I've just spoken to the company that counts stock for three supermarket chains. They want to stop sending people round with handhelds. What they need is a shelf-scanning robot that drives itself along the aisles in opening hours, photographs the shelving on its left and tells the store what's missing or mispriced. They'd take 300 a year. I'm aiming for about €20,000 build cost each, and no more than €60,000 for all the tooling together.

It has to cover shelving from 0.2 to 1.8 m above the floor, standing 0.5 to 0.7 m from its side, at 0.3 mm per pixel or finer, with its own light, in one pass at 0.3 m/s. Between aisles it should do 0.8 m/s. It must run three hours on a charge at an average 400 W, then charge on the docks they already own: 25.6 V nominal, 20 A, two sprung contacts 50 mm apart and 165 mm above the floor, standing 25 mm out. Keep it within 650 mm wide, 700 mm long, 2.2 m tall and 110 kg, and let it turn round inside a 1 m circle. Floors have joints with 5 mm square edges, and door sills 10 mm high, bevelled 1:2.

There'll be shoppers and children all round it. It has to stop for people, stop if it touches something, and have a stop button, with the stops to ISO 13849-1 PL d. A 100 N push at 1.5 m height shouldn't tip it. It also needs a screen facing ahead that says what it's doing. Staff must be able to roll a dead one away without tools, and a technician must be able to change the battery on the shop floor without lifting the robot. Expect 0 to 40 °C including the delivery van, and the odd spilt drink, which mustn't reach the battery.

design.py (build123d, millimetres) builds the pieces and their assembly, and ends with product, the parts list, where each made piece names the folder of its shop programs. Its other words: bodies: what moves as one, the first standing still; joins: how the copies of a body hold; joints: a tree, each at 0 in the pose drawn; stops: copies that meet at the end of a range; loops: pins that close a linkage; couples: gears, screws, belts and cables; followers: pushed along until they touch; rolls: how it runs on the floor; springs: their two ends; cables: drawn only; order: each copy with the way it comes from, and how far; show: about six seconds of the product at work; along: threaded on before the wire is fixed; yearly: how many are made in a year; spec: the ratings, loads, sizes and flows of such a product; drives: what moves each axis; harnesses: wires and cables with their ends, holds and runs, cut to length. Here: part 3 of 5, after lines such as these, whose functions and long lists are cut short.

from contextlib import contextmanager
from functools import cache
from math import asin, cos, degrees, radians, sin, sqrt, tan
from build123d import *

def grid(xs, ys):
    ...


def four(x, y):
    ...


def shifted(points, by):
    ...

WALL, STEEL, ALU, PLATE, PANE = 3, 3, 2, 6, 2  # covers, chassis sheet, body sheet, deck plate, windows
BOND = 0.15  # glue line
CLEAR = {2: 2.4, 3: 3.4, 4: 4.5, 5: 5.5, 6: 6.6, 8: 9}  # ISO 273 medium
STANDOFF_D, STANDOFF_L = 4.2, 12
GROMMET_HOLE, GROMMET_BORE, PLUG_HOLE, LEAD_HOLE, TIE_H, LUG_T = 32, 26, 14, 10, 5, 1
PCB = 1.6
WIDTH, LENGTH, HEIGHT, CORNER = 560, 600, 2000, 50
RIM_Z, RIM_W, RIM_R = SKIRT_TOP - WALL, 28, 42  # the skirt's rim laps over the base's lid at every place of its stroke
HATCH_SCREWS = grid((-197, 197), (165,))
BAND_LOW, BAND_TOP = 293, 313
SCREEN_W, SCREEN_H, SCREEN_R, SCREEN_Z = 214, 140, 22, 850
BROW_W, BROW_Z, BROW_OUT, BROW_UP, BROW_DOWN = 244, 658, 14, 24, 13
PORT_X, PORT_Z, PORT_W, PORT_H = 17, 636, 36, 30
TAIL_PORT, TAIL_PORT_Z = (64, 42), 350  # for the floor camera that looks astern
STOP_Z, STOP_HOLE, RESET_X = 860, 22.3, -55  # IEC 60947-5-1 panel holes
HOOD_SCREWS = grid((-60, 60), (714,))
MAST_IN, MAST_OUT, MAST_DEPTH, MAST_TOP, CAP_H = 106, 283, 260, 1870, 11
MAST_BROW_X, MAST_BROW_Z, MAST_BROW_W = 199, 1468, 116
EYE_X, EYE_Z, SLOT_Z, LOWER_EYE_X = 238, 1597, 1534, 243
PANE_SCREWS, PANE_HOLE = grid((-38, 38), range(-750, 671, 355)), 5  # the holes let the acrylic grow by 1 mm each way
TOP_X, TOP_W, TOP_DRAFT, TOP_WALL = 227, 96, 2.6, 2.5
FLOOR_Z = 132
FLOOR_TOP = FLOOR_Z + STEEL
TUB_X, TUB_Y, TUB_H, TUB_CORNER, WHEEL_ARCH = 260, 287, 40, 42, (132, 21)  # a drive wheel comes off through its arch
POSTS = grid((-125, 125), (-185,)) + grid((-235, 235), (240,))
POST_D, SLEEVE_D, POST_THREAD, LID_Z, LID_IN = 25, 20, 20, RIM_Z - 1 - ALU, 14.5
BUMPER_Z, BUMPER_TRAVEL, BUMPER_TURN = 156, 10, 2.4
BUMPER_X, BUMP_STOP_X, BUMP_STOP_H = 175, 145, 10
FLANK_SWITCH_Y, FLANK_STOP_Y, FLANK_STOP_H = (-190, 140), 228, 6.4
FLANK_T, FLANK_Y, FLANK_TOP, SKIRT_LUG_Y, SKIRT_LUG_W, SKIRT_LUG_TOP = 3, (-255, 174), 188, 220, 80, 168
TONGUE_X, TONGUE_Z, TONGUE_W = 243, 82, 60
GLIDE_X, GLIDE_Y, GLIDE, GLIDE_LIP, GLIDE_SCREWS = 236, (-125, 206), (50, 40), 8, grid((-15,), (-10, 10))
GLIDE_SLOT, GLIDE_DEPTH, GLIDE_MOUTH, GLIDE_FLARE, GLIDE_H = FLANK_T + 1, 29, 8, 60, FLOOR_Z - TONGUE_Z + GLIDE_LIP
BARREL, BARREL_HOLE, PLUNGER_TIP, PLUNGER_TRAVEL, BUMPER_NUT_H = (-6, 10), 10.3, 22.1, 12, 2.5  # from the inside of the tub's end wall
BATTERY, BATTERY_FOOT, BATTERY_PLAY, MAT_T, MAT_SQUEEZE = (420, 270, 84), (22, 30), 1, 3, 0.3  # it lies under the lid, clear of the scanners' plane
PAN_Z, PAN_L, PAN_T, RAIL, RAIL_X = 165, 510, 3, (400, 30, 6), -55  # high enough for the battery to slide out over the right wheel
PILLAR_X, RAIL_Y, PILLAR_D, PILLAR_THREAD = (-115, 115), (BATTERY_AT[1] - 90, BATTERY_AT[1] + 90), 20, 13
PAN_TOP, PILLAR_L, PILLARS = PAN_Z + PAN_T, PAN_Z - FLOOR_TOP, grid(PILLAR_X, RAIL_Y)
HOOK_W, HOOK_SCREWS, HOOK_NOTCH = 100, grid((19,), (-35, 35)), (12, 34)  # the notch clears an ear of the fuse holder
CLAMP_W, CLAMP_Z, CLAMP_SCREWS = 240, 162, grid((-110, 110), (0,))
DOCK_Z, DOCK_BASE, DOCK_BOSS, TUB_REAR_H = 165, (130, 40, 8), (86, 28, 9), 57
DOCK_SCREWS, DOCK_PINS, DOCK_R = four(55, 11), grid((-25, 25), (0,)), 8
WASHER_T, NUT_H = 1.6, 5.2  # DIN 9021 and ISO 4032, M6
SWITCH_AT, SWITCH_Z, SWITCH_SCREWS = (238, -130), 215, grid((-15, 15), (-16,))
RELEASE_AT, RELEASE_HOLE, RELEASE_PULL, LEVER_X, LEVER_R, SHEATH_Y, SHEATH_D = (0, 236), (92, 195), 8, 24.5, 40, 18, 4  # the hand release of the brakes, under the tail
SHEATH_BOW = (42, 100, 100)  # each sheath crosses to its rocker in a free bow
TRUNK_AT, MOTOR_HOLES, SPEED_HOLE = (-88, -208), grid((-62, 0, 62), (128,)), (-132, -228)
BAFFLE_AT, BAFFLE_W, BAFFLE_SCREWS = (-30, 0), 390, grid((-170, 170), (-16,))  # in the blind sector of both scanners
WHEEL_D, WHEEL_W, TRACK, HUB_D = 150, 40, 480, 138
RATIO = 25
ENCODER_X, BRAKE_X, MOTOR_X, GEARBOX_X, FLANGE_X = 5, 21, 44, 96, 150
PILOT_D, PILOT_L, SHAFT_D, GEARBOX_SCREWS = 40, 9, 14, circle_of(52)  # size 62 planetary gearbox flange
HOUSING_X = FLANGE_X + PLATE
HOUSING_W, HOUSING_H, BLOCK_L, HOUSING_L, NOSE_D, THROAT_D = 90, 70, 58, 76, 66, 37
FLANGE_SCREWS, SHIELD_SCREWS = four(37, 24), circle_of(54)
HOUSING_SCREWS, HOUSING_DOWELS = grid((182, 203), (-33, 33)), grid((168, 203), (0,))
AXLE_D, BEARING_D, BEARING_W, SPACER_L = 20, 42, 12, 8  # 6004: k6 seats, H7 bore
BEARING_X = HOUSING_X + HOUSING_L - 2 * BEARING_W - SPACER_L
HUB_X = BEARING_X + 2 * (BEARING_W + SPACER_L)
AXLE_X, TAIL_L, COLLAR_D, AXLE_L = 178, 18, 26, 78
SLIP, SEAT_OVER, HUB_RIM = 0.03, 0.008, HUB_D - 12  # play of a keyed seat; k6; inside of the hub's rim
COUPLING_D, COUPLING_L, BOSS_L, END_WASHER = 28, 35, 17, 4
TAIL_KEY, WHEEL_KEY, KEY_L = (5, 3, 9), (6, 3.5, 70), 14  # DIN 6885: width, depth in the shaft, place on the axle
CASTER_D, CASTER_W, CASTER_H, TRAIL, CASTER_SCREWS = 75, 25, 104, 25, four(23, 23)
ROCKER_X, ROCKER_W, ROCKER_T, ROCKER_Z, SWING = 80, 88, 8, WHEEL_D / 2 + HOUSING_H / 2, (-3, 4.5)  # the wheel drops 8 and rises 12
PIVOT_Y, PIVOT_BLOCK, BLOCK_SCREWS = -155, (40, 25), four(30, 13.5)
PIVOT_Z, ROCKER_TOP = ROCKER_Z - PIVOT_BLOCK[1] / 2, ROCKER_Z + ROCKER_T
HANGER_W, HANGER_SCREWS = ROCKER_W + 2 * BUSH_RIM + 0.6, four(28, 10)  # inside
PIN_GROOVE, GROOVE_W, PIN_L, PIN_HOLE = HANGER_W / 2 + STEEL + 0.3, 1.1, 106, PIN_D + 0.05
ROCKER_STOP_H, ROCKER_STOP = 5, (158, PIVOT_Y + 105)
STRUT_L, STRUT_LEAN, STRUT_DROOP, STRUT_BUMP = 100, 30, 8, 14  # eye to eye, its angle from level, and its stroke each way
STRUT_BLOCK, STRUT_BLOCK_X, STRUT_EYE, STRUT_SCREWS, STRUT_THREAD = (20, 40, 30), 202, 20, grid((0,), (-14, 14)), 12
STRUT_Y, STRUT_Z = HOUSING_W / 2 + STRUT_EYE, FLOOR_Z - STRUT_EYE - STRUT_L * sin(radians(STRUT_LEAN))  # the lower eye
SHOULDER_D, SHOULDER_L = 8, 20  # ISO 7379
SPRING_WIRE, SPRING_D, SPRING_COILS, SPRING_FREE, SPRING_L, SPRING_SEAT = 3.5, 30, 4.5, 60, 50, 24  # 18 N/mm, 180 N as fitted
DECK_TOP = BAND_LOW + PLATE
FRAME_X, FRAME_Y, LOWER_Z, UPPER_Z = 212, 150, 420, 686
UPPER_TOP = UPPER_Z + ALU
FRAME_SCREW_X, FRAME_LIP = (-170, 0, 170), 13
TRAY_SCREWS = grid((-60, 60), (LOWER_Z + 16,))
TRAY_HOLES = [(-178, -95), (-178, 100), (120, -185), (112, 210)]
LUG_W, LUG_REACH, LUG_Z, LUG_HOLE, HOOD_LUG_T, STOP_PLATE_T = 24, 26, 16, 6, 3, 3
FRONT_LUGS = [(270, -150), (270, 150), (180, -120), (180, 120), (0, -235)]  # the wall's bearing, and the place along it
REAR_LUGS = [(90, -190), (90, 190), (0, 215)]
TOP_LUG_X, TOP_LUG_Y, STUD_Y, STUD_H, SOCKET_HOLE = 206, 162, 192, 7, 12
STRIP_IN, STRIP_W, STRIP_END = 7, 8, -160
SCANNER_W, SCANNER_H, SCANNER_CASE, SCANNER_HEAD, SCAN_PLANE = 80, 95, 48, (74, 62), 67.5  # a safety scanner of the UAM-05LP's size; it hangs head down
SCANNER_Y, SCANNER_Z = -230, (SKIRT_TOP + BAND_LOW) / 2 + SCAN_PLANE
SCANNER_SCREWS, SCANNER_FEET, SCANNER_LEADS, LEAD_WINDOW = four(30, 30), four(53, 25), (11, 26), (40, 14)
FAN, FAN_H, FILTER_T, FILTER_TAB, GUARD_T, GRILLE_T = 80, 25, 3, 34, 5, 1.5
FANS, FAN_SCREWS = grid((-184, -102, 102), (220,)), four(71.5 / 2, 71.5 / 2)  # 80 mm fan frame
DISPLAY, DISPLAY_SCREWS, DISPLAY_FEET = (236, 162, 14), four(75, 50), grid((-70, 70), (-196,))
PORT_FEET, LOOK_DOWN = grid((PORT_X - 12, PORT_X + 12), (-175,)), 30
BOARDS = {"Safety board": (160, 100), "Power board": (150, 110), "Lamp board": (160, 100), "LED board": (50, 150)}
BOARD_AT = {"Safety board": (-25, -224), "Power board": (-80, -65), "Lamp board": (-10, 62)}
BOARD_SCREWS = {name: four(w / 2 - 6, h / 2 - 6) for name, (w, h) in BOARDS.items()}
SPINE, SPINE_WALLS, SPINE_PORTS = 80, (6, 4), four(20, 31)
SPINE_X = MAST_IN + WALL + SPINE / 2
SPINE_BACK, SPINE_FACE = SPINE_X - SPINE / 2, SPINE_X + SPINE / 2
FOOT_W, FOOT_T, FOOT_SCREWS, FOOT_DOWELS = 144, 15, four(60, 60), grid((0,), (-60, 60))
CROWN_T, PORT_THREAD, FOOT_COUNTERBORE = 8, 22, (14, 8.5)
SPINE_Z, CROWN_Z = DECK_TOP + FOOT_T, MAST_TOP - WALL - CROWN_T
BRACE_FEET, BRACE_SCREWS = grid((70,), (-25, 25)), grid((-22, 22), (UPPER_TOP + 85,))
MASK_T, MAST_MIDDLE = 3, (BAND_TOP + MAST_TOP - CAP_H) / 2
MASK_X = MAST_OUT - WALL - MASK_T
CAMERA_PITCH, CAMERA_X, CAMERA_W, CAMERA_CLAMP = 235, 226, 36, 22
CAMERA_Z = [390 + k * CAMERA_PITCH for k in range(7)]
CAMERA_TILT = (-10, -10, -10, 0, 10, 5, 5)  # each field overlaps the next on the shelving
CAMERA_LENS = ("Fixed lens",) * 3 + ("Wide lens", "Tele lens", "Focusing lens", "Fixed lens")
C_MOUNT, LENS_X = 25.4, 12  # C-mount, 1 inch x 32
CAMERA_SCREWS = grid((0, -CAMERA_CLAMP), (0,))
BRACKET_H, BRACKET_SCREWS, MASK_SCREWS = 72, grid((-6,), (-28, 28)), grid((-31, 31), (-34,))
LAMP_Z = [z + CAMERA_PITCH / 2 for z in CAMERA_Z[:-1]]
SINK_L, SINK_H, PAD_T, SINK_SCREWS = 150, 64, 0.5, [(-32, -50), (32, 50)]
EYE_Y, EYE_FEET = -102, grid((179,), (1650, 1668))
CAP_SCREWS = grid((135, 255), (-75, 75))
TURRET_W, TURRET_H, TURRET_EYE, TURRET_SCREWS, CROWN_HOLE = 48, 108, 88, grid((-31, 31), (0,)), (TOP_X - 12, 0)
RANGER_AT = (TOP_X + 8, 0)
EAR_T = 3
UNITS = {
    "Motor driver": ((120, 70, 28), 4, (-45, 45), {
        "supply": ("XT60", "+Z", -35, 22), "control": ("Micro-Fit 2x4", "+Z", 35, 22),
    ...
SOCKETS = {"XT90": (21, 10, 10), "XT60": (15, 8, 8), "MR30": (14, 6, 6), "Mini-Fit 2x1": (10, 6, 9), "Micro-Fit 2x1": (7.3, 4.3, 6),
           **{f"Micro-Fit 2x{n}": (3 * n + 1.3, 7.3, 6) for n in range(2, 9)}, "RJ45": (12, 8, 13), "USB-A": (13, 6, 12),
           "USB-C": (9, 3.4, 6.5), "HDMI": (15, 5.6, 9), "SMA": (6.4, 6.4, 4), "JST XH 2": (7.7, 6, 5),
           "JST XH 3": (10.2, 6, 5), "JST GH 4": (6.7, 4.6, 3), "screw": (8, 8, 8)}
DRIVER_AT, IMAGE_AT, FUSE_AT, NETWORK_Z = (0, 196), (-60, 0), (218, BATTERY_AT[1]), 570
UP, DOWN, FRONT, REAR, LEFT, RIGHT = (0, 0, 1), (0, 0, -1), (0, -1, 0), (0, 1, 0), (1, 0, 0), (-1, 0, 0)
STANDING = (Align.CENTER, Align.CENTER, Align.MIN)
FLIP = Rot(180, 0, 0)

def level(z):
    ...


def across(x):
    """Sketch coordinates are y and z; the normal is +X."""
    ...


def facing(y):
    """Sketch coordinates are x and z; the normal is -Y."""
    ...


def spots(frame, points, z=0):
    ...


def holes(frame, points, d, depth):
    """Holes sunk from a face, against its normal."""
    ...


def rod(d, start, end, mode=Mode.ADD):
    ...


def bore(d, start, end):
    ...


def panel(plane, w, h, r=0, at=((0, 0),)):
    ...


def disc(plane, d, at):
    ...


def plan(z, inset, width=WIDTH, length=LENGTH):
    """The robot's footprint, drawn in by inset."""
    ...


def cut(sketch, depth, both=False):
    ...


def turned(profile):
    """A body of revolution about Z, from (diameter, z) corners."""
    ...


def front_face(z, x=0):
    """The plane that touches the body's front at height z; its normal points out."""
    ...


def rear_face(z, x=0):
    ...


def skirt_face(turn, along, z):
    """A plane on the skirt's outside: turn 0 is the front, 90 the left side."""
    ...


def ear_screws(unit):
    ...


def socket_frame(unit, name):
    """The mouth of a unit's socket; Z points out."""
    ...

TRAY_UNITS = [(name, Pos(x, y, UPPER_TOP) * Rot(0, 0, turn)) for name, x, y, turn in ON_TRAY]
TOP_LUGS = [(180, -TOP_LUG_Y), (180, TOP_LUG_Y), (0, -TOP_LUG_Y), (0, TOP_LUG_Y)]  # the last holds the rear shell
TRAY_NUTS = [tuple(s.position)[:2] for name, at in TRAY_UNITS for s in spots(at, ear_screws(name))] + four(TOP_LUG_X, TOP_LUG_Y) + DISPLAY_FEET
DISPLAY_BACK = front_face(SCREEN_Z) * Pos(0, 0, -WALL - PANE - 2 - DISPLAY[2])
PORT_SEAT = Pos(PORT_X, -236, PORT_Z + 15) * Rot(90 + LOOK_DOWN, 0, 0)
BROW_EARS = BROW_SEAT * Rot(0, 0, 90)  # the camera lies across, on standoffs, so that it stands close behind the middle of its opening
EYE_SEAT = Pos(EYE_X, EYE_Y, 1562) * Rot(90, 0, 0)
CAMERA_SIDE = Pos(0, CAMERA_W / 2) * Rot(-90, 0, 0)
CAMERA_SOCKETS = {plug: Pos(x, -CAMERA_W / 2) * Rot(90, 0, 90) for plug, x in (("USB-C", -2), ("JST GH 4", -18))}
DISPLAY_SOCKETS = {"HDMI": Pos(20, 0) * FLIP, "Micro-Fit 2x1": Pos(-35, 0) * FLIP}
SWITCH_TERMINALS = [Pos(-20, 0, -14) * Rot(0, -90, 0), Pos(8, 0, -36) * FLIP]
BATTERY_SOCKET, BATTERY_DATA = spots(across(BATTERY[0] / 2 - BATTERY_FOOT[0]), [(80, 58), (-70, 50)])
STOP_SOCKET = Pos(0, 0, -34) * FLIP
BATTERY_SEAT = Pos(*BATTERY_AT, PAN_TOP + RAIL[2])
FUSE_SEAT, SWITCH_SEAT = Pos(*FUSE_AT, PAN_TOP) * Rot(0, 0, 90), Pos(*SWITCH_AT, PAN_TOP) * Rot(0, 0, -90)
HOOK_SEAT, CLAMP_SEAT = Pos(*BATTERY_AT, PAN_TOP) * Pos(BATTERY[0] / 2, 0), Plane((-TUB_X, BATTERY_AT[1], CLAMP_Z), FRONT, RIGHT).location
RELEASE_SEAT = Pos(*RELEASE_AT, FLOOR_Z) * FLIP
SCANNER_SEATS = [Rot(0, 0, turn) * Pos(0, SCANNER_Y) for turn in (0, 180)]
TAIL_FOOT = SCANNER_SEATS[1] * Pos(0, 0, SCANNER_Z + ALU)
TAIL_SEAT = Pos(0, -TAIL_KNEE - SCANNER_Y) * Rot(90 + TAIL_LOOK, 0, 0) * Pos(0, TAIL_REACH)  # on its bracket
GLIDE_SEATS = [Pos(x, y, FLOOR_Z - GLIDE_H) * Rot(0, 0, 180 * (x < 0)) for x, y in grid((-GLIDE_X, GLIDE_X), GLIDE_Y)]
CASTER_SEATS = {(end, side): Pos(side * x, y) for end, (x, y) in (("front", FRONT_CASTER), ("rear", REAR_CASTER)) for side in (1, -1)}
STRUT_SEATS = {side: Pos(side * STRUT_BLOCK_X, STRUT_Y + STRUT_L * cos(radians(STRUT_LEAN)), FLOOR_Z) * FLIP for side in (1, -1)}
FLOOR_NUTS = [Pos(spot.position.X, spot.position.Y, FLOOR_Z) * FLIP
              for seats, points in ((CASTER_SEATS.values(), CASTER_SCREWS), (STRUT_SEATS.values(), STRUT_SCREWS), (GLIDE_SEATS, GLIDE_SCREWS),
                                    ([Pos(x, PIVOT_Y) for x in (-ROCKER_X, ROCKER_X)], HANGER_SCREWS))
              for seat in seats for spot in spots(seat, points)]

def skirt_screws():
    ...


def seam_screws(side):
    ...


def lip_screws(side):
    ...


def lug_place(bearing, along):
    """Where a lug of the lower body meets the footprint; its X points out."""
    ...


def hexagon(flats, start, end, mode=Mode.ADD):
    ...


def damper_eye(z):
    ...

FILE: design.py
def make_damper_foot():
    """It screws onto the rod, and so preloads the spring."""
    seat, spigot = SPRING_SEAT, SPRING_D - 2 * SPRING_WIRE - 0.6
    with BuildPart() as foot:
        turned([(0, 6), (10, 6), (14, seat - 2), (SPRING_D + 2, seat - 2), (SPRING_D + 2, seat), (spigot, seat), (spigot, seat + 2), (spigot - 2, seat + 3), (0, seat + 3)])
        damper_eye(0)
        bore(6, seat - 8, seat + 3)
    return foot.part


def make_shoulder_screw():
    shank, top = SHOULDER_D - SLIP, SHOULDER_L + 5.5
    with BuildPart() as screw:
        turned([(0, -11), (4.8, -11), (6, -10.4), (6, 0), (shank, 0), (shank, SHOULDER_L), (13, SHOULDER_L), (13, top - 0.5), (12, top), (0, top)])
        hexagon(4, top - 3.3, top, Mode.SUBTRACT)
    return screw.part


def make_grommet(t, hole=GROMMET_HOLE, inner=GROMMET_BORE, collar=2):
    with BuildPart() as grommet:
        turned([(inner, -2), (hole + 2, -2), (hole + 3, 0), (hole, 0), (hole, t), (hole + 5, t), (hole + 4, t + collar), (inner, t + collar)])
    return grommet.part


def make_ball_stud(height):
    neck = height + ALU + 2
    with BuildPart() as stud:
        turned([(0, -neck - 6), (4, -neck - 6), (7, -neck - 3), (7, -neck - 1), (6, -neck), (6, 2 - height), (10, 2 - height), (10, 0), (4, 0), (4, 6), (0, 6)])
    return stud.part


def make_battery():
    (length, width, height), (foot, foot_h) = BATTERY, BATTERY_FOOT
    with BuildPart() as battery:
        Box(length, width, foot_h, align=STANDING)
        chamfer(battery.edges().filter_by(Axis.Y).group_by(Axis.Z)[-1], 3)
        extrude(panel(Plane.XY, length, width, 8), amount=foot_h, mode=Mode.INTERSECT)
        extrude(panel(Plane.XY, length - 2 * foot, width, 8), amount=height)
        socket(BATTERY_SOCKET, "XT90")
        socket(BATTERY_DATA, "Micro-Fit 2x2")
        for x in (-5.45, 5.45):
            extrude(disc(Plane(BATTERY_SOCKET), 5.5, (x, 0)), amount=-SOCKETS["XT90"][2])
        cut(panel(across(foot - length / 2), 110, 28, 8, [(0, 46)]), 24)  # the grip, and the room for the fingertips behind its lip
        cut(panel(across(foot + 4 - length / 2), 110, 48, 8, [(0, 56)]), 20)
    return battery.part


def make_service_switch():
    """z = 0 is the back of the panel."""
    with BuildPart() as switch:
        extrude(panel(Plane.XY, 40, 40, 5), amount=-36)
        rod(22, 0, 12)
        extrude(panel(level(12), 6, 20, 2), amount=20)
        for frame in SWITCH_TERMINALS:
            socket(frame, "screw")
    return switch.part


def make_bumper_switch():
    """z = 0 is the back of the panel."""
    with BuildPart() as switch:
        extrude(panel(level(BARREL[0]), 16, 16, 2), amount=-20)
        rod(10, *BARREL)
        bore(5.1, -12, BARREL[1])
        bore(8.1, -12 - PLUNGER_TRAVEL, -10)
    return switch.part


def make_bumper_plunger():
    with BuildPart() as plunger:
        turned([(0, -12), (8, -12), (8, -10), (5, -10), (5, PLUNGER_TIP - 1), (3, PLUNGER_TIP), (0, PLUNGER_TIP)])
    return plunger.part


def make_button(head, plug):
    with BuildPart() as button:
        turned([(0, -34), (20, -34), (20, -14), (22, -14), (22, 0), (30, 0), (30, 6), (20, 6), *head])
        socket(STOP_SOCKET, plug)
    return button.part


def make_laser_scanner():
    root, tip = SCANNER_HEAD
    with BuildPart() as scanner:
        extrude(panel(Plane.XY, SCANNER_W, SCANNER_W, 6), amount=SCANNER_CASE)
        turned([(0, SCANNER_CASE), (root, SCANNER_CASE), (tip, SCANNER_H - 4), (tip - 6, SCANNER_H), (0, SCANNER_H)])
        holes(FLIP, SCANNER_SCREWS, 4, 8)
    return scanner.part


def make_fan():
    with BuildPart() as fan:
        extrude(panel(Plane.XY, FAN, FAN, 4), amount=FAN_H)
        bore(FAN - 4, 0, FAN_H)
        rod(32, 2, FAN_H)
        with Locations(*[Pos(0, 0, FAN_H - 1) * Rot(0, 0, turn) for turn in (45, 135)]):
            Box(FAN, 4, 2)
        with Locations(*[Rot(0, 0, 360 * k / 7) * Pos(25, 0, 11) * Rot(40, 0, 0) for k in range(7)]):
            Box(22, 16, 1.2)
        holes(level(FAN_H), FAN_SCREWS, CLEAR[4], FAN_H)
    return fan.part


def make_finger_guard():
    with BuildPart() as grille:
        extrude(panel(Plane.XY, FAN, FAN, 4), amount=GUARD_T)
        cut(panel(Plane.XY, 6, 60, at=grid(range(-28, 29, 8), (0,))), GUARD_T)
        holes(level(GUARD_T), FAN_SCREWS, CLEAR[4], GUARD_T)
    return grille.part


def make_fan_filter():
    """It is drawn out of the scanners' gap by its tab, without tools."""
    with BuildPart() as frame:
        extrude(panel(Plane.XY, FAN, FAN, 4), amount=FILTER_T)
        extrude(panel(Plane.XY, 30, 2 * FILTER_TAB, 6, [(0, FAN / 2)]), amount=1.5)
        cut(panel(Plane.XY, 6, 60, at=grid(range(-28, 29, 8), (0,))), FILTER_T)
    return frame.part


def socket(frame, plug):
    w, h, depth = SOCKETS[plug]
    cut(panel(Plane(frame), w, h), -depth)


def make_display():
    with BuildPart() as display:
        extrude(panel(Plane.XY, *DISPLAY[:2], 4), amount=DISPLAY[2])
        holes(FLIP, DISPLAY_SCREWS, 3, 7)
        for plug, frame in DISPLAY_SOCKETS.items():
            socket(frame, plug)
    return display.part


def make_shelf_camera():
    """It looks along +X; the origin is its pivot."""
    with BuildPart() as camera:
        extrude(panel(across(-27), CAMERA_W, CAMERA_W, 2), amount=27 + LENS_X)
        holes(across(LENS_X), [(0, 0)], C_MOUNT, 6)
        holes(CAMERA_SIDE, CAMERA_SCREWS, 3, 5)
        for plug, frame in CAMERA_SOCKETS.items():
            socket(frame, plug)
    return camera.part


def make_lens(d, length):
    with BuildPart() as lens:
        turned([(0, -4), (C_MOUNT, -4), (C_MOUNT, 0), (28, 0), (28, 6), (d, 6), (d, 12), (d - 2, 12), (d - 2, length - 6), (d, length - 6), (d, length), (d - 4, length), (d - 8, length - 3), (0, length - 1)])
    return lens.part


def make_lamp_lens():
    with BuildPart() as lens:
        with BuildSketch(Plane.XZ):
            Rectangle(20, 18, align=(Align.CENTER, Align.MIN))
        extrude(amount=SINK_L / 2 - 12, both=True)
        fillet(lens.edges().filter_by(Axis.Y).group_by(Axis.Z)[-1], 9)
        cut(panel(Plane.XY, 14, SINK_L - 30), 5)
    return lens.part


def make_thermal_pad():
    with BuildPart() as pad:
        extrude(panel(Plane.XY, *BOARDS["LED board"], 2), amount=PAD_T)
        holes(level(PAD_T), BOARD_SCREWS["LED board"], CLEAR[3], PAD_T)
    return pad.part


def make_light_strip():
    with BuildPart() as strip:
        extrude(plan(0, STRIP_IN), amount=4)
        cut(plan(0, STRIP_IN + STRIP_W), 4)
        cut(panel(Plane.XY, 6, 60, at=[(STRIP_END - 10, LENGTH / 2)]), 4)
    return strip.part


def make_tie_mount():
    """The bundle lies along X."""
    with BuildPart() as mount:
        Box(19, 19, 1.5, align=STANDING)
        Box(10, 6, TIE_H, align=STANDING)
        cut(panel(level(1.5), 5, 6), 2)
    return mount.part


def make_unit(unit):
    """A cased unit with its ears and sockets, and its fins, lenses, grille or whip."""
    (w, d, h), m, _, sockets = UNITS[unit]
    with BuildPart() as case:
        extrude(panel(Plane.XY, w, d, 2), amount=h)
        extrude(panel(Plane.XY, w - 4, d + 4 * m + 6, 2), amount=EAR_T)
        holes(level(EAR_T), ear_screws(unit), CLEAR[m], EAR_T)
        if "computer" in unit:
            cut(panel(level(h), 6, d / 2 - 10, at=grid(range(-60, 61, 12), (d / 4 + 5,))), -8)
        elif "camera" in unit:
            for y in (EYE_Z - EYE_SEAT.position.Z, *(SLOT_Z - EYE_SEAT.position.Z + v for v in (-11, 11))) if unit == "Depth camera" else (0,):
                extrude(disc(level(h), 12, (0, y)), amount=2)
        elif unit == "Laser ranger":
            for z in (13, 25):
                extrude(disc(across(w / 2), 10, (0, z)), amount=0.6)
        elif unit == "Speaker":
            cut(panel(level(h), w - 12, 3, 1, grid((0,), range(-21, 22, 6))), -2)
        elif unit == "Antenna":
            turned([(0, h), (12, h), (8, h + 130), (0, h + 132)])
        for name, (plug, *_) in sockets.items():
            if plug in SOCKETS:
                socket(socket_frame(unit, name), plug)
    return case.part


# ======================================================================================================================
# Where each copy stands, in the order in which it is fitted
# ======================================================================================================================
places, bodies, joins, harnesses, benches = {}, {"chassis": []}, [], [], [[]]
joints, couples, followers, stops, cables, drives, wheels, loops, springs = ([] for _ in range(9))
HOME = Location()
SIDES = {1: "left", -1: "right"}


def point(frame, x=0, y=0, z=0):
    return [round(v, 3) for v in (frame * Pos(x, y, z)).position]


def heading(frame, way=UP):
    return [round(v, 5) + 0 for v in (frame * Pos(*way)).position - frame.position]


def put(piece, *frames, way=None, travel=60, body="chassis", join=None, too=False):
    """Fits copies of a piece, each from its own +Z unless a way is given, and returns their names. too: in the step before."""
    names, step = [], benches[-1][-1] if too else None
    for frame in frames:
        places.setdefault(piece, []).append(frame)
        names.append(f"{piece}-{len(places[piece])}")
        bodies.setdefault(body, []).append(names[-1])
        if not too and (not step or step["from"] != list(way or heading(frame))):
            step = {"put": [], "from": list(way or heading(frame)), "travel": travel}
            benches[-1].append(step)
        step["put"].append(names[-1])
        if join:
            joins.append([names[-1], *join])
    return names


def screw(kind, frames, body="chassis"):
    """Screws that clamp metal go in with medium-strength thread locker; those through plastics have a nylon patch."""
    head, size = kind.split()
    return put(f"{head} screw {size}", *frames, travel=float(size.split("x")[1]) + 5, body=body)


def clinch(m, sheet, frames, t=ALU, body="chassis"):
    """Nuts pressed into the far side of a sheet; the frames lie on its near side."""
    put(f"Clinch nut M{m}", *[frame * Pos(0, 0, -t) * FLIP for frame in frames], travel=8, body=body, join=(sheet, "press"))


def fit_unit(unit, frame, size="Button M4x8", way=None):
    name, = put(unit, frame, way=way)
    screw(size, spots(frame, ear_screws(unit), EAR_T))
    return name


def fit_board(board, sheet, underside):
    frame = Pos(*BOARD_AT[board], underside)
    put("Standoff", *spots(frame, BOARD_SCREWS[board]), way=DOWN, travel=15, join=(sheet, "press"))
    put(board, frame * Pos(0, 0, STANDOFF_L))
    screw("Button M3x6", spots(frame, BOARD_SCREWS[board], STANDOFF_L + PCB))

@contextmanager
def aside(name, way=UP, travel=400, path=None):
    """What is fitted inside this block is built on a bench, and then comes in as one."""
    benches.append([])
    yield
    steps = benches.pop()
    benches[-1] += [{"group": name, "steps": steps}, {"put": [f"@{name}"], **({"path": path} if path else {"from": list(way), "travel": travel})}]


def hinge(name, on, at, axis, **more):
    joints.append({"name": name, "type": "hinge", "on": on, "moves": name, "at": at, "axis": list(axis), **more})


def slide(name, at, axis, ends, **more):
    joints.append({"name": name, "type": "slide", "on": "chassis", "moves": name, "at": at, "axis": list(axis), "range": ends, **more})


def axle_frame(side):
    """Z runs outward along the axle from the robot's middle, and Y points up."""
    return Plane((0, 0, WHEEL_D / 2), (0, side, 0), (side, 0, 0)).location


def fit_strut_block(seat, body="chassis"):
    put("Strut block", seat, body=body)
    screw("Button M6x40", spots(seat, STRUT_SCREWS, STRUT_BLOCK[2]), body)


def fit_drive(side, rocker):
    wheel, rotor, out, inward = f"{SIDES[side]} wheel", f"{SIDES[side]} rotor", (side, 0, 0), (-side, 0, 0)
    lever, at = f"{SIDES[side]} brake lever", lambda x: axle_frame(side) * Pos(0, 0, x)
    key = lambda d, size: at(AXLE_X + size[2]) * Pos(0, d / 2 - size[1])
    with aside(f"{SIDES[side]} drive", DOWN, 200):
        housing, = put("Bearing housing", at(HOUSING_X), body=rocker)
        put("Dowel 6x10", *[Pos(side * x, y, ROCKER_Z - 7) for x, y in HOUSING_DOWELS], body=rocker, join=(housing, "press"))
        for x in (BEARING_X, BEARING_X + BEARING_W + SPACER_L):
            put("Bearing outer ring", at(x), body=rocker)
            put("Bearing inner ring", at(x), body=wheel, too=True)
            if x == BEARING_X:
                put("Outer spacer", at(x + BEARING_W), body=rocker)
                put("Bearing spacer", at(x + BEARING_W), body=wheel)
        put("Hub shield", at(HOUSING_X + HOUSING_L), body=rocker)
        screw("Button M4x10", spots(at(HOUSING_X + HOUSING_L + ALU), SHIELD_SCREWS), rocker)
        with aside(f"{SIDES[side]} axle", inward, 120):
            axle, = put("Axle", at(AXLE_X), body=wheel)
            put("Tail key", key(SHAFT_D, TAIL_KEY), way=UP, body=wheel)
            put("Coupling", at(AXLE_X + TAIL_L - COUPLING_L), way=inward, body=wheel)
            put("Set screw M4x6", at(AXLE_X + TAIL_KEY[2]) * Rot(90, 0, 0) * Pos(0, 0, SHAFT_D / 2 + 6), body=wheel)
        put("Bearing spacer", at(HUB_X - SPACER_L), body=wheel)
        put("Wheel key", key(AXLE_D, WHEEL_KEY), way=UP, body=wheel)
        with aside(f"{SIDES[side]} drive wheel", out, 60):
            hub, = put("Wheel hub", at(TRACK / 2), body=wheel)
            tread, = put("Tread", at(TRACK / 2), body=wheel, join=(hub, "overmould"))
        put("Wheel washer", at(HUB_X + BOSS_L), body=wheel)
        screw("Button M8x20", [at(HUB_X + BOSS_L + END_WASHER)], wheel)
        with aside(f"{SIDES[side]} gearmotor", inward, 60):
            gearbox, = put("Gearbox case", at(FLANGE_X), body=rocker)
            output, = put("Gearbox output", at(FLANGE_X), body=wheel, too=True)
            stator, *_ = [put(part, at(FLANGE_X), body=rocker, too=True)[0] for part in ("Motor stator", "Brake", "Encoder")]
            shaft, = put("Motor rotor", at(FLANGE_X), body=rotor, too=True)
            put("Brake disc", at(BRAKE_X + 6), body=rotor, too=True)
            put("Encoder disc", at(ENCODER_X + 7), body=rotor, too=True)
            put("Brake lever", at(LEVER_X), body=lever, too=True)
            put("Motor plate", at(FLANGE_X), body=rocker)
            screw("Countersunk M5x12", spots(at(HOUSING_X), GEARBOX_SCREWS), rocker)
        screw("Cap M5x16", spots(at(FLANGE_X) * FLIP, FLANGE_SCREWS), rocker)
        fit_strut_block(Plane((side * STRUT_BLOCK_X, HOUSING_W / 2, STRUT_Z), LEFT, REAR).location, rocker)
    screw("Button M8x20", [Pos(side * x, y, ROCKER_TOP) for x, y in HOUSING_SCREWS], rocker)
    hinge(wheel, rocker, point(at(BEARING_X + BEARING_W)), LEFT)
    hinge(rotor, rocker, point(at(MOTOR_X)), LEFT)
    hinge(lever, rocker, point(at(LEVER_X)), RIGHT, range=[0, round(degrees(RELEASE_PULL / LEVER_R), 1)])
    couples.append({"follows": lever, "drive": "brake release", "ratio": round(degrees(1 / LEVER_R), 2), "cable": True})
    control, eye = places["Release sleeve"][0], Pos(side * LEVER_X, 0, WHEEL_D / 2 + LEVER_R)
    bow = Pos(side * SHEATH_BOW[0], *SHEATH_BOW[1:])
    way = [(lever, point(eye, y=4)), (rocker, point(eye, y=SHEATH_Y + 2)), (rocker, point(bow)),
           ("chassis", point(control, side * 3, 0, -36)), ("brake release", point(control, side * 3, 0, -20))]
    cables.append({"d": SHEATH_D, "finish": "black plastic", "through": [[body, spot, list(REAR)] for body, spot in way]})
    couples.append({"follows": rotor, "drive": wheel, "ratio": RATIO, "between": [shaft, output], "unit": True})
    drives.append({"joint": wheel, "by": [stator, shaft], "rated": 4, "peak": 12, "speed": 762, "brake": True})  # as limited by the driver
    wheels.append([wheel, tread])


def fit_caster(name, frame):
    swivel, wheel = f"{name} swivel", f"{name} wheel"
    axle = frame * Pos(0, TRAIL, CASTER_D / 2) * Rot(0, 90, 0)
    if name.startswith("rear"):
        put("Ballast plate", Pos(0, 0, (CASTER_H + FLOOR_Z) / 2) * Rot(0, 180 * (frame.position.X < 0), 0), way=DOWN)
    else:
        put("Caster riser", frame * Pos(0, 0, CASTER_H), way=DOWN)
    put("Caster plate", frame, way=DOWN, travel=120)
    put("Caster fork", frame, body=swivel, too=True)
    tyre, = put("Caster wheel", axle, body=wheel, too=True)
    screw("Button M6x40", spots(frame * Pos(0, 0, CASTER_H - 3) * FLIP, CASTER_SCREWS))
    hinge(swivel, "chassis", point(frame, z=93), UP)
    hinge(wheel, swivel, point(axle), LEFT)
    wheels.append([wheel, tyre])


def fit_release():
    """Pulled and turned, the knob holds both brakes open by Bowden cables, with no power; its contact then bars the drives."""
    frame = Plane((RELEASE_AT[0], RELEASE_AT[1] - STEEL, FLOOR_Z - SWITCH_Z + PAN_TOP), LEFT, REAR).location
    put("Switch bracket", RELEASE_SEAT)
    screw("Button M4x8", spots(RELEASE_SEAT, SWITCH_SCREWS, STEEL))
    case, = put("Release sleeve", frame, way=FRONT)
    knob, = put("Release knob", frame, body="brake release", too=True)
    put("Panel nut", frame * Pos(0, 0, STEEL), travel=40)
    slide("brake release", point(frame), REAR, [0, RELEASE_PULL], holds_by=[case, knob])
    stops.extend({"joint": "brake release", "at": at, "between": [knob, case]} for at in (0, RELEASE_PULL))


def fit_strut(side, rocker):
    """The damper's own stop ends the wheel's drop. Returns the two copies that meet there."""
    name, piston = f"{SIDES[side]} strut", f"{SIDES[side]} strut rod"
    frame = Pos(side * (STRUT_BLOCK_X - (STRUT_BLOCK[0] + SHOULDER_L) / 2), STRUT_Y, STRUT_Z) * Rot(STRUT_LEAN - 90, 0, 0)
    with aside(name, (-side, 0, 0), 40):
        case, = put("Damper case", frame, body=name)
        plunger, = put("Damper rod", frame, body=piston, too=True)
        coil, = put("Strut spring", frame * Pos(0, 0, SPRING_SEAT), way=heading(frame, DOWN), body=name)
        put("Damper foot", frame, way=heading(frame, DOWN), travel=20, body=piston)
    for z, body in ((STRUT_L, "chassis"), (0, rocker)):
        put("Shoulder screw", frame * Pos(side * SHOULDER_L / 2, 0, z) * Rot(0, -90 * side, 0), travel=35, body=body)
    hinge(name, "chassis", point(frame, z=STRUT_L), LEFT)
    slide(piston, point(frame, z=STRUT_L / 2), heading(frame), [-STRUT_DROOP, STRUT_BUMP], on=name)
    loops.append({"between": [piston, rocker], "at": point(frame), "axis": list(LEFT)})
    springs.append({"copy": coil, "from": [piston, point(frame, z=SPRING_SEAT)], "to": [name, point(frame, z=SPRING_SEAT + SPRING_L)]})
    return [plunger, case]


def fit_rocker(side, tub):
    body, pivot = f"{SIDES[side]} rocker", Pos(side * ROCKER_X, PIVOT_Y, PIVOT_Z)
    pin = pivot * Rot(0, 90 * side, 0)
    pad, = put("Rocker stop", Pos(side * ROCKER_STOP[0], ROCKER_STOP[1], FLOOR_Z), way=DOWN, join=(tub, "glue"))
    put("Rocker hanger", pivot, way=DOWN)
    screw("Button M6x10", spots(Pos(side * ROCKER_X, PIVOT_Y, FLOOR_Z - STEEL) * FLIP, HANGER_SCREWS))
    fit_strut_block(STRUT_SEATS[side])
    with aside(body, DOWN, 200):
        rocker, = put("Rocker", Pos(0, 0, ROCKER_Z + ROCKER_T / 2) * Rot(0, 180 * (side < 0), 0), body=body)
        block, = put("Pivot block", pivot, way=DOWN, body=body)
        screw("Cap M6x35", spots(pivot * FLIP, BLOCK_SCREWS, PIVOT_BLOCK[1] / 2), body)
        put("Pivot bush", *[pin * turn * Pos(0, 0, ROCKER_W / 2) for turn in (HOME, FLIP)], body=body, join=(block, "press"))
        fit_drive(side, body)
    put("Pivot pin", pin, travel=120)
    put("Pin clip", *[pin * turn * Pos(0, 0, PIN_GROOVE + 0.05) for turn in (HOME, FLIP)], way=DOWN)
    hinge(body, "chassis", point(pivot), LEFT, range=list(SWING), holds_by="load")  # the floor holds it against its spring, over a sill or into a dip
    stops.extend({"joint": body, "at": end, "between": pair} for end, pair in zip(SWING, (fit_strut(side, body), [rocker, pad])))


def fit_bumper(tub, turn, switches, pads, cover):
    """The switches and stops on one wall of the tub: turn 0 is the front, 90 the left side. Returns the stops.
    Each switch is set 1 mm off the skirt by its two nuts, and opens after 1.5 mm. The 8.5 mm that are left stop the robot from its
    creep speed of 0.12 m/s, which the safety controller enforces wherever the scanners' fields are drawn in. The plungers' springs push the skirt back."""
    half, stop, deeper = (TUB_X, "Flank stop", BUMP_STOP_H - FLANK_STOP_H) if turn % 180 else (TUB_Y, "Bump stop", 0)
    wall = Rot(0, 0, turn) * facing(STEEL - half).location
    for hole in spots(wall, grid(switches, (BUMPER_Z,))):
        name, frame = f"plunger {len(followers) + 1}", hole * Pos(0, 0, -deeper)
        with aside(f"switch with {name}", heading(frame, DOWN), 26):
            case, = put("Bumper switch", frame)
            plunger, = put("Bumper plunger", frame, body=name, too=True)
            put("Bumper nut", hole * Pos(0, 0, -BUMPER_NUT_H), travel=28)
        put("Bumper nut", hole * Pos(0, 0, STEEL))
        slide(name, point(frame), heading(frame, DOWN), [0, PLUNGER_TRAVEL])
        stops.extend({"joint": name, "at": at, "between": [plunger, case]} for at in (0, PLUNGER_TRAVEL))
        followers.append({"joint": name, "between": [plunger, cover], "toward": -1})
    return put(stop, *[spot * FLIP for spot in spots(wall, grid(pads, (BUMPER_Z,)), STEEL)], way=heading(wall), join=(tub, "glue"))


def fit_bumpers(tub):
    for turn, cover, end in ((0, "Hatch-1", BUMPER_TRAVEL), (180, "Rear skirt-1", -BUMPER_TRAVEL)):
        pad, _ = fit_bumper(tub, turn, (-BUMPER_X, BUMPER_X), (-BUMP_STOP_X, BUMP_STOP_X), cover)
        stops.append({"joint": "skirt.slide", "at": end, "between": [cover, pad]})
    for side in (-1, 1):
        plate = f"{SIDES[side].title()} flank plate-1"
        pad, _ = fit_bumper(tub, 90 * side, [side * y for y in FLANK_SWITCH_Y], (-side * FLANK_STOP_Y, side * FLANK_STOP_Y), plate)
        stops.append({"joint": "skirt.turn", "at": -side * BUMPER_TURN, "between": [plate, pad]})


def fit_battery():
    put("Battery", BATTERY_SEAT, way=RIGHT, travel=450)
    with aside("battery clamp", RIGHT, 60):
        clamp, = put("Battery clamp", CLAMP_SEAT)
        put("Battery mat", *[spot * FLIP for spot in spots(CLAMP_SEAT, grid((-100, 100), (24,)))], travel=20, join=(clamp, "glue"))
    screw("Button M5x10", spots(CLAMP_SEAT, CLAMP_SCREWS, STEEL))


def fit_battery_tray():
    with aside("battery tray", UP, 100):
        tray, = put("Battery tray", Pos(0, 0, PAN_Z))
        clinch(6, tray, spots(HOOK_SEAT, HOOK_SCREWS), PAN_T)
        clinch(4, tray, spots(FUSE_SEAT, ear_screws("Main fuse")) + spots(SWITCH_SEAT, SWITCH_SCREWS), PAN_T)
        fit_unit("Main fuse", FUSE_SEAT)
        put("Switch bracket", SWITCH_SEAT)
        screw("Button M4x8", spots(SWITCH_SEAT, SWITCH_SCREWS, STEEL))
        switch = Plane((*SWITCH_AT, SWITCH_Z), FRONT, LEFT).location  # its knob lies behind a finger hole in the skirt
        put("Service switch", switch, way=RIGHT, travel=40)
        put("Panel nut", switch * Pos(0, 0, STEEL), travel=35)
    put("Battery rail", *spots(level(PAN_TOP), grid((0,), RAIL_Y)))
    screw("Countersunk M6x20", spots(level(PAN_TOP + RAIL[2]), PILLARS))
    put("Battery hook", HOOK_SEAT)
    screw("Button M6x10", spots(HOOK_SEAT, HOOK_SCREWS, STEEL))


def fit_base():
    tub, = put("Chassis tub", Pos(0, 0, FLOOR_Z))
    driver, dock = Pos(*DRIVER_AT, FLOOR_TOP), Pos(0, TUB_Y - STEEL - DOCK_BASE[2], DOCK_Z) * Rot(-90, 0, 0)
    clinch(4, tub, spots(driver, ear_screws("Motor driver")) + spots(dock * FLIP, DOCK_SCREWS, -DOCK_BASE[2]) + spots(RELEASE_SEAT, SWITCH_SCREWS), STEEL)
    clinch(5, tub, spots(CLAMP_SEAT, CLAMP_SCREWS), STEEL)
    clinch(6, tub, FLOOR_NUTS, STEEL)
    put("Tub grommet", *spots(level(FLOOR_Z), [*MOTOR_HOLES, RELEASE_HOLE, SPEED_HOLE]), join=(tub, "snap"))
    fit_bumpers(tub)
    put("Skirt glide", *GLIDE_SEATS, way=DOWN)
    mouths = [spot for seat in GLIDE_SEATS for spot in spots(seat * FLIP, GLIDE_SCREWS)]
    put("Glide sleeve", *[mouth * Pos(0, 0, -GLIDE_H) for mouth in mouths], travel=GLIDE_H + 5)
    put("Contact washer", *mouths)
    screw("Cap M6x70", [mouth * Pos(0, 0, WASHER_T) for mouth in mouths])
    with aside("dock", FRONT, 30):
        put("Dock block", dock)
        put("Dock contact", *spots(dock, DOCK_PINS, DOCK_BASE[2] + DOCK_BOSS[2]))
        put("Contact washer", *spots(dock * FLIP, DOCK_PINS))
        put("Contact nut", *spots(dock * FLIP, DOCK_PINS, WASHER_T))
    screw("Button M4x14", spots(dock * FLIP, DOCK_SCREWS))
    fit_board("Safety board", tub, FLOOR_Z)
    fit_unit("Motor driver", driver)
    fit_release()
    put("Pillar", *spots(level(FLOOR_TOP), PILLARS))
    screw("Button M6x12", [spot * FLIP for spot in spots(level(FLOOR_Z), PILLARS)])
    for side in SIDES:
        fit_rocker(side, tub)
    for (end, side), seat in CASTER_SEATS.items():
        fit_caster(f"{end} {SIDES[side]} caster", seat)
    wire_base()
    fit_battery_tray()
    put("Post", *spots(level(FLOOR_TOP), POSTS), travel=200)
    screw("Cap M8x20", [spot * FLIP for spot in spots(level(FLOOR_Z), POSTS)])
    wire_battery()
    lid, = put("Base lid", Pos(0, 0, LID_Z))
    baffle = Pos(*BAFFLE_AT, LID_Z + ALU)
    clinch(4, lid, spots(baffle, BAFFLE_SCREWS))
    put("Gap baffle", baffle)
    screw("Button M4x8", spots(baffle, BAFFLE_SCREWS, ALU))
    put("Lid collar", Pos(*TRUNK_AT, LID_Z), join=(lid, "snap"))
    put("Dome grommet", *[seat * Pos(0, 0, LID_Z) for seat in SCANNER_SEATS], join=(lid, "snap"))
    put("Gap sleeve", *spots(level(LID_Z + ALU), POSTS))
    with aside("deck", UP, 60):
        deck, = put("Deck", Pos(0, 0, BAND_LOW))
        clinch(6, deck, spots(Pos(SPINE_X, 0, DECK_TOP), FOOT_SCREWS), PLATE)
        put("Intake grille", *spots(level(BAND_LOW - GRILLE_T), FANS), way=DOWN, join=(deck, "glue"))
    screw("Cap M8x50", spots(level(DECK_TOP), POSTS))
    put("Deck grommet", Pos(*TRUNK_AT, BAND_LOW), join=(deck, "snap"))
    put("Light strip", Pos(0, 0, DECK_TOP), join=(deck, "glue"))
    fit_battery()


def fit_mast():
    axis = Pos(SPINE_X, 0)
    with aside("mast", UP, 60):
        put("Spine", axis * Pos(0, 0, SPINE_Z))
        foot, = put("Mast foot", axis * Pos(0, 0, DECK_TOP), way=DOWN)
        screw("Cap M8x25", spots(axis * Pos(0, 0, DECK_TOP + FOOT_COUNTERBORE[1]) * FLIP, SPINE_PORTS))
        put("Dowel 6x16", *spots(axis, FOOT_DOWELS, DECK_TOP - 5), way=DOWN, join=(foot, "press"))
        for z, tilt, lens in zip(CAMERA_Z, CAMERA_TILT, CAMERA_LENS):
            camera = Pos(CAMERA_X, 0, z) * Rot(0, -tilt, 0)
            put("Baffle stay", *spots(across(SPINE_FACE), shifted(MASK_SCREWS, (0, z))), travel=15)
            put("Camera bracket", Pos(SPINE_FACE, 0, z), way=LEFT, travel=100)
            screw("Button M4x8", spots(across(SPINE_FACE + ALU), shifted(BRACKET_SCREWS, (0, z))))
            put("Shelf camera", camera, way=FRONT)
            screw("Button M3x6", spots(camera * CAMERA_SIDE, CAMERA_SCREWS, ALU))
            put(lens, camera * across(LENS_X).location)
        for z in LAMP_Z:
            board = across(SPINE_FACE + SINK_H + PAD_T).location * Pos(0, z)
            put("Lamp sink", Pos(SPINE_FACE, 0, z) * Rot(0, 0, -90), way=LEFT, travel=100)
            screw("Button M4x10", spots(across(SPINE_FACE + 4), shifted(SINK_SCREWS, (0, z))))
            put("Thermal pad", board * Pos(0, 0, -PAD_T))
            leds, = put("LED board", board)
            screw("Button M3x8", spots(board, BOARD_SCREWS["LED board"], PCB))
            put("Lamp lens", board * Pos(0, 0, PCB), join=(leds, "glue"))
        with aside("eye bracket", FRONT, 60):
            bracket, = put("Eye bracket", Pos(0, 0, MAST_BROW_Z))
            clinch(3, bracket, spots(EYE_SEAT, ear_screws("Depth camera")))
            put("Standoff", *spots(BROW_EARS, ear_screws("Floor camera"), -ALU), way=heading(BROW_EARS, DOWN), travel=15, join=(bracket, "press"))
        screw("Button M4x6", spots(facing(-SPINE / 2 - ALU), EYE_FEET))
        fit_unit("Depth camera", EYE_SEAT, "Button M3x6")
        fit_unit("Floor camera", BROW_EARS * Pos(0, 0, STANDOFF_L - ALU), "Button M3x8")
        put("Top plate", Pos(0, 0, CROWN_Z))
        screw("Countersunk M8x25", spots(axis, SPINE_PORTS, CROWN_Z + CROWN_T))
        fit_unit("Laser ranger", Pos(*RANGER_AT, CROWN_Z + CROWN_T), "Button M3x8")
        turret = Pos(TOP_X, 0, CROWN_Z + CROWN_T)
        put("Camera turret", turret)
        screw("Button M3x8", spots(turret, TURRET_SCREWS, WALL))
    screw("Cap M6x25", spots(axis, FOOT_SCREWS, SPINE_Z))


def fit_frame():
    for k, seat in enumerate(SCANNER_SEATS, 1):  # each sees 270 degrees, and their fields overlap along both flanks
        scanner = seat * Pos(0, 0, SCANNER_Z)
        with aside(f"scanner {k}", UP, 80):
            put("Scanner bracket", seat * Pos(0, 0, DECK_TOP))
            put("Laser scanner", scanner * FLIP)
            screw("Button M4x8", spots(scanner, SCANNER_SCREWS[::k], ALU))
            if k == 2:
                with aside("tail camera", UP, 40):
                    bracket, = put("Tail bracket", TAIL_FOOT)
                    clinch(3, bracket, spots(TAIL_FOOT * TAIL_SEAT, ear_screws("Floor camera")))
                    fit_unit("Floor camera", TAIL_FOOT * TAIL_SEAT, "Button M3x6")
                screw("Button M4x10", spots(TAIL_FOOT, SCANNER_SCREWS[1::2], ALU))
        screw("Button M4x8", spots(seat, SCANNER_FEET, DECK_TOP + ALU))
    for fan in spots(level(DECK_TOP), FANS):
        put("Fan", fan)
        put("Finger guard", fan * Pos(0, 0, FAN_H))
        screw("Cap M4x35", spots(fan, FAN_SCREWS, FAN_H + GUARD_T))
    fit_unit("Image computer", Pos(*IMAGE_AT, DECK_TOP))
    for turn, unit in ((0, "Safety controller"), (180, "Network switch")):
        frame = Rot(0, 0, turn) * Pos(0, -FRAME_Y, DECK_TOP)
        bulkhead, = put("Bulkhead", frame)
        clinch(5, bulkhead, spots(frame, grid(FRAME_SCREW_X, (FRAME_LIP,)), UPPER_Z - DECK_TOP))
        screw("Button M5x8", spots(frame, grid(FRAME_SCREW_X, (-ALU - FRAME_LIP,)), ALU))
        seat = Rot(0, 0, turn - 180) * facing(FRAME_Y).location * Pos(0, NETWORK_Z)
        clinch(4, bulkhead, spots(seat, ear_screws(unit)))
        fit_unit(unit, seat)
    sides = [spot for turn in (0, 180) for spot in spots(Rot(0, 0, turn) * facing(-FRAME_Y).location, TRAY_SCREWS)]
    with aside("board tray", RIGHT):
        tray, = put("Lower tray", Pos(0, 0, LOWER_Z))
        clinch(5, tray, sides)
        fit_board("Power board", tray, LOWER_Z)
        fit_board("Lamp board", tray, LOWER_Z)
    screw("Button M5x8", [spot * Pos(0, 0, ALU) for spot in sides])
    with aside("computer tray", path=[[0, 0, 70], [-480, 0, 0]]):
        tray, top = put("Upper tray", Pos(0, 0, UPPER_Z))[0], level(UPPER_TOP)
        clinch(4, tray, spots(top, TRAY_NUTS) + [rear_face(z, x) * Pos(0, 0, -WALL - 0.05) for x, z in HOOD_SCREWS])
        clinch(5, tray, spots(top, BRACE_FEET))
        put("Tray grommet", *spots(level(UPPER_Z), TRAY_HOLES), join=(tray, "snap"))
        put("Stud socket", *spots(level(UPPER_Z), four(TOP_LUG_X, STUD_Y)), join=(tray, "snap"))
        with aside("port bracket", DOWN, 60):
            bracket, = put("Port bracket", Pos(0, 0, UPPER_Z))
            clinch(3, bracket, spots(level(UPPER_Z), PORT_FEET) + spots(PORT_SEAT, ear_screws("Floor camera")))
        screw("Button M3x6", spots(top, PORT_FEET))
        fit_unit("Floor camera", PORT_SEAT, "Button M3x6")
        with aside("display", UP, 60):
            put("Display bracket", Pos(0, 0, UPPER_TOP))
            put("Display", DISPLAY_BACK)
            screw("Button M3x8", spots(DISPLAY_BACK * FLIP, DISPLAY_SCREWS, ALU))
        screw("Button M4x8", spots(top, DISPLAY_FEET, ALU))
        for unit, frame in TRAY_UNITS:
            fit_unit(unit, frame)
    screw("Button M5x8", spots(top, grid(FRAME_SCREW_X, (FRAME_LIP - FRAME_Y, FRAME_Y - FRAME_LIP))))
    put("Mast brace", Pos(SPINE_BACK, 0, UPPER_TOP))
    screw("Button M5x8", spots(top, BRACE_FEET, STEEL))
    screw("Button M6x10", [spot * FLIP for spot in spots(across(SPINE_BACK - STEEL), BRACE_SCREWS)])


def fit_tabs(skirt, heads):
    for head in heads:
        tab, = put("Skirt tab", head * Pos(0, 0, -WALL - 0.05) * FLIP, body="skirt", join=(skirt, "glue"))
        clinch(5, tab, [head * Pos(0, 0, -WALL - 0.05)], body="skirt")


def fit_skirt():
    """The skirt is the bumper. Its plates, lugs, tabs and rims are bonded in a jig that copies the glides and the lid.
    Its halves slide on with the robot on its wheels, and two screws join them."""
    heads, top = [skirt_face(0, x, z) * Rot(0, 0, 180 * (x < 0)) for x, z in HATCH_SCREWS], Pos(0, 0, RIM_Z)
    with aside("rear skirt", REAR, 150):
        skirt, = put("Rear skirt", HOME, body="skirt")
        for side in SIDES:
            put("Skirt lug", Pos(0, SKIRT_LUG_Y) * Rot(0, 0, 180 * (side < 0)), way=(-side, 0, 0), body="skirt", join=(skirt, "glue"))
        fit_tabs(skirt, skirt_screws())
        put("Rear rim", top, body="skirt", join=(skirt, "glue"))
    with aside("front skirt", FRONT, 520):
        skirt, = put("Front skirt", HOME, body="skirt")
        for side in SIDES:
            put(f"{SIDES[side].title()} flank plate", HOME, way=(-side, 0, 0), body="skirt", join=(skirt, "glue"))
        fit_tabs(skirt, heads)
        put("Front rim", top, body="skirt", join=(skirt, "glue"))
    screw("Button M5x8", skirt_screws(), "skirt")
    put("Hatch", HOME, way=FRONT, body="skirt")
    screw("Button M5x8", heads, "skirt")
    slide("skirt", [0, 0, TONGUE_Z], REAR, {"slide": [-BUMPER_TRAVEL, BUMPER_TRAVEL], "turn": [-BUMPER_TURN, BUMPER_TURN]}, type="turn-slide", about=list(UP))


def fit_covers():
    face = lambda x: across(x).location * Pos(0, MAST_MIDDLE)
    put("Light baffle", face(MASK_X))
    screw("Countersunk M3x8", spots(across(MASK_X + MASK_T), [hole for z in CAMERA_Z for hole in shifted(MASK_SCREWS, (0, z))]))
    for turn, way in ((0, FRONT), (180, REAR)):
        put("Light band", Pos(0, 0, (BAND_LOW + BAND_TOP) / 2) * Rot(0, 0, turn), way=way, travel=320, join=("Deck-1", "glue"))
    with aside("mast front", FRONT, 320):
        cover, = put("Front mast cover", HOME)
        put("Mast window", facing(WALL + BOND - MAST_DEPTH / 2).location * Pos(LOWER_EYE_X - 2, SLOT_Z - 10) * FLIP, join=(cover, "glue"))
    put("Rear mast cover", HOME, way=REAR, travel=320)
    put("Window screw", *seam_screws(-1), *seam_screws(1), *lip_screws(-1), *lip_screws(1), travel=13)  # only snug, on their nylon patches
    put("Scan window", face(MASK_X + MASK_T))
    put("Window screw", *spots(face(MAST_OUT), PANE_SCREWS), travel=13)
    # The lugs are bonded in a jig that copies the frame; rubber sockets below and wide holes above take up 1 mm each way.
    studs = iter(put("Shell stud", *[lug_place(*lug) * Pos(-LUG_REACH, 0) * FLIP for lug in REAR_LUGS + FRONT_LUGS], way=UP, travel=12))
    for shell, side, lugs, top_lugs in (("Rear shell", 1, REAR_LUGS, TOP_LUGS[3:]), ("Front shell", -1, FRONT_LUGS, TOP_LUGS[:3])):
        feet = [lug_place(*lug) for lug in lugs]
        tops = [Rot(0, 0, bearing) * Pos(TOP_LUG_X, along, UPPER_TOP) for bearing, along in top_lugs]
        with aside(shell.lower(), path=[[0, 0, 16], [0, side * LENGTH, 0]]):
            wall, = put(shell, HOME)
            for foot, stud in zip(feet, studs):
                with aside(f"lug on {stud.lower()}", heading(foot, RIGHT), 20):
                    lug, = put("Lower lug", foot, join=(wall, "glue"))
                    ring, = put("Stud socket", foot * Pos(-LUG_REACH, 0, LUG_Z), join=(lug, "snap"))
                joins.append([stud, ring, "snap"])
            for top in tops:
                put("Upper lug", top, way=heading(top, RIGHT), travel=20, join=(wall, "glue"))
            if side < 0:
                put("Brow", front_face(BROW_Z) * Pos(0, 0, BOND), join=(wall, "glue"))
                put("Port window", front_face(PORT_Z, PORT_X) * Pos(0, 0, -WALL - BOND) * FLIP, join=(wall, "glue"))
            else:
                put("Tail window", rear_face(TAIL_PORT_Z) * Pos(0, 0, -WALL - BOND) * FLIP, join=(wall, "glue"))
        put("Lug screw", *[top * Pos(0, 0, ALU) for top in tops], travel=13)
    with aside("hood", path=[[0, 0, 260], [-500, 0, 0]]):
        hood, = put("Hood", HOME)
        put("Display window", front_face(SCREEN_Z) * Pos(0, 0, -WALL - 0.75) * FLIP, join=(hood, "glue"))  # foam tape takes up the hood's curve
        put("Stop button", rear_face(STOP_Z))
        put("Reset button", rear_face(STOP_Z, RESET_X))
        put("Stop plate", rear_face(STOP_Z) * Pos(0, 0, -WALL) * FLIP, join=(hood, "glue"))
        put("Panel nut", *[rear_face(STOP_Z, x) * Pos(0, 0, -WALL - STOP_PLATE_T) * FLIP for x in (0, RESET_X)])
        for k, (x, y) in enumerate(four(TOP_LUG_X, STUD_Y), 1):
            frame = Pos(x, y, UPPER_TOP + STUD_H) * Rot(0, 0, 180 * (x < 0))
            with aside(f"hood stud {k}", DOWN, 60):
                lug, = put("Hood lug", frame, join=(hood, "glue"))
                clinch(4, lug, [frame * FLIP], HOOD_LUG_T)
                put("Ball stud", frame, way=DOWN, join=(f"Stud socket-{k}", "snap"))
    screw("Button M4x8", [rear_face(z, x) for x, z in HOOD_SCREWS])
    with aside("mast top", UP, 150):
        cap, = put("Mast cap", HOME)
        put("Top cover", Pos(TOP_X, 0, MAST_TOP), join=(cap, "glue"))
    screw("Button M3x8", spots(level(MAST_TOP), CAP_SCREWS))
    for k, frame in enumerate(places["Intake grille"], 1):
        put("Fan filter", frame * Pos(0, 0, -FILTER_T), way=REAR, travel=140, join=(f"Intake grille-{k}", "magnet"))

# ======================================================================================================================
# Wiring
# ======================================================================================================================
# Rails
#   BAT     25.6 V, 25 A    battery > 35 A fuse > service switch > safety board J1 ("Battery leads", 8 mm2)
#   DOCK    29 V, 20 A      contacts ("Base loom", AWG12 silicone, good for 38 A) > relay K1 > ideal diode > 25 A fuse > BAT. The charger itself pulls K1 in, through
#                           the service switch's auxiliary contact: a flat battery charges, the contacts are never live from inside, and "off" is off on the dock too.
#   DRIVE   25.6 V, 12.5 A  20 A fuse > motor driver ("Base loom", AWG12); 18 A at peak torque
#   SAFE    25.6 V, 0.8 A   2 A fuse > safety controller ("Trunk") > both scanners, and the encoders' second outputs
#   +24V    25.6 V, 12.5 A  20 A fuse > power board ("Trunk", AWG12) > image computer 7.5 A, navigation computer 5 A, lamp board 5 A
#   +12V    3 A             converter on the power board, 4 A fuse > fans, display, network switch, radio, light strip
#   +5V     0.1 A           converter on the power board, 1 A fuse > trigger inputs of the shelf cameras
# Loads and inputs
#   motors and brakes; Hall sensors and encoders      motor driver            "Left motor", "Right motor"; "Left feedback", "Right feedback"
#   stop button, two channels; reset button           safety controller       "Upper loom"
#   eight bumper switches, two loops of two channels  safety controller       "Front bumpers", "Control loom", "Trunk"
#   both encoders' second, isolated sin/cos outputs   safety controller       "Trunk"
#   the charger's voltage, DOCKED                     safety controller       "Trunk"
#   contact of the brakes' hand release               safety controller       "Control loom", "Trunk"
#   two scanners: two field outputs, a warning output
#   and two pairs of field-select inputs each; scans  safety controller, network    "Front scanner", "Rear scanner", "Network"
#   battery's charge, current and temperature         CAN bus                 "Battery data"
#   six lamps, 0.7 A each                             lamp board              "Mast lamps"
#   three fans, light strip                           lamp board              "Rear loom"
#   seven shelf cameras, their trigger                image computer, lamp board    "Mast data"
#   two depth cameras, upper ranger, five top cameras navigation computer     "Mast data"
#   floor cameras, inertial unit, display, speaker    navigation computer     a cable each
# Speeds and fields
#   The safety controller reads both wheels' speed and direction itself, and sets the scanners' fields by CASE_1, CASE_2 and their opposites:
#     creep   either way, to 0.12 m/s   fields drawn in to the outline: the bumper protects. It docks, backs off and reverses only so.
#     turn    on the spot, to 25 deg/s  0.3 m all round; the ends of the flanks swing out no faster than the creep
#     scan    ahead, to 0.4 m/s         0.4 m ahead, for 0.1 m of response and braking
#     travel  ahead, to 1 m/s           0.7 m ahead, for 0.42 m
#   Any other speed is a stop, and so is a wheel that turns astern while DOCKED. WARN, from a longer field, has the navigation slow down in time.
# Stops
#   Every stop ends with STO_A and STO_B dropped, each of which alone cuts the torque and closes the brakes. A bumper or too much speed drops them at once.
#   A broken field or the stop button first takes away RUN_A and RUN_B, and the driver brakes; the controller drops STO at standstill, after 0.6 s at the latest,
#   or as soon as the encoders show 50 ms without braking. Test pulses find shorts between these four wires, and HALTED reports back.
#   A field's stop ends 2 s after the field is clear. After a bumper's, each wheel may only creep back 0.1 m the way it came. Only the reset button ends the
#   stop button's. The driver, its bus and the encoders stay powered.
BUMPER_CHAIN = ("right_flank", "right", "left", "left_flank")
# The free lengths of each harness, in the order of its runs
LENGTHS = {
    "Front bumpers": [130, 155, 120, 110, 230, 75, 220, 75],
    "Base loom": [80, 100, 90, 115, 160, 175, 114, 103, 215],
    "Control loom": [80, 85, 115, 125, 200, 114, 103, 150, 130, 145, 140, 180, 225, 75, 170, 75],
    "Left motor": [100, 95, 51, 60, 125],
    "Right motor": [100, 95, 51, 60, 125],
    "Left feedback": [100, 95, 220],
    "Right feedback": [100, 95, 220],
    "Switch lead": [74],
    "Battery leads": [135, 140, 195, 130, 100],
    "Battery data": [135, 190, 160],
    "Mast data": [105, 85, 80, 80, 85, 85, 80, 80, 120, 115, 115, 115, 105, 100, 100, 105, 115, 46, 49, 46, 43, 70, 119, 119, 119, 119, 119,
                  119, 119, 119, 119, 119, 119, 79, 170, 210, 140, 140, 165, 150, 135, 135, 115, 135, 120, 135, 115, 135, 115, 135, 115,
                  135, 115],
    "Mast lamps": [125, 119, 119, 119, 119, 119, 119, 119, 119, 119, 119, 150, 150, 150, 150, 150, 150],
    "Trunk": [80, 72, 66, 58, 115, 175, 48, 80, 155, 155, 85, 240, 135, 145],
    "Controller bus": [230],
    "Lamp supply": [100],
    "Image supply": [220],
    "Switch supply": [235],
    "Rear loom": [150, 240, 150, 145, 100, 220],
    "Network": [145, 150, 185, 175, 165, 245, 90, 120, 140, 115, 125, 235],
    "Front scanner": [125, 180],
    "Rear scanner": [135, 290, 200, 125, 180],
    "Upper loom": [90, 115, 145, 150, 145, 390, 140, 155, 130, 205, 95, 95, 580],
    "Speaker lead": [170],
    "Video cable": [240],
    "Inertial cable": [80],
    "Floor camera cable": [280],
    "Tail camera cable": [140, 115, 395],
    "Antenna lead 1": [70],
    "Antenna lead 2": [170],
}
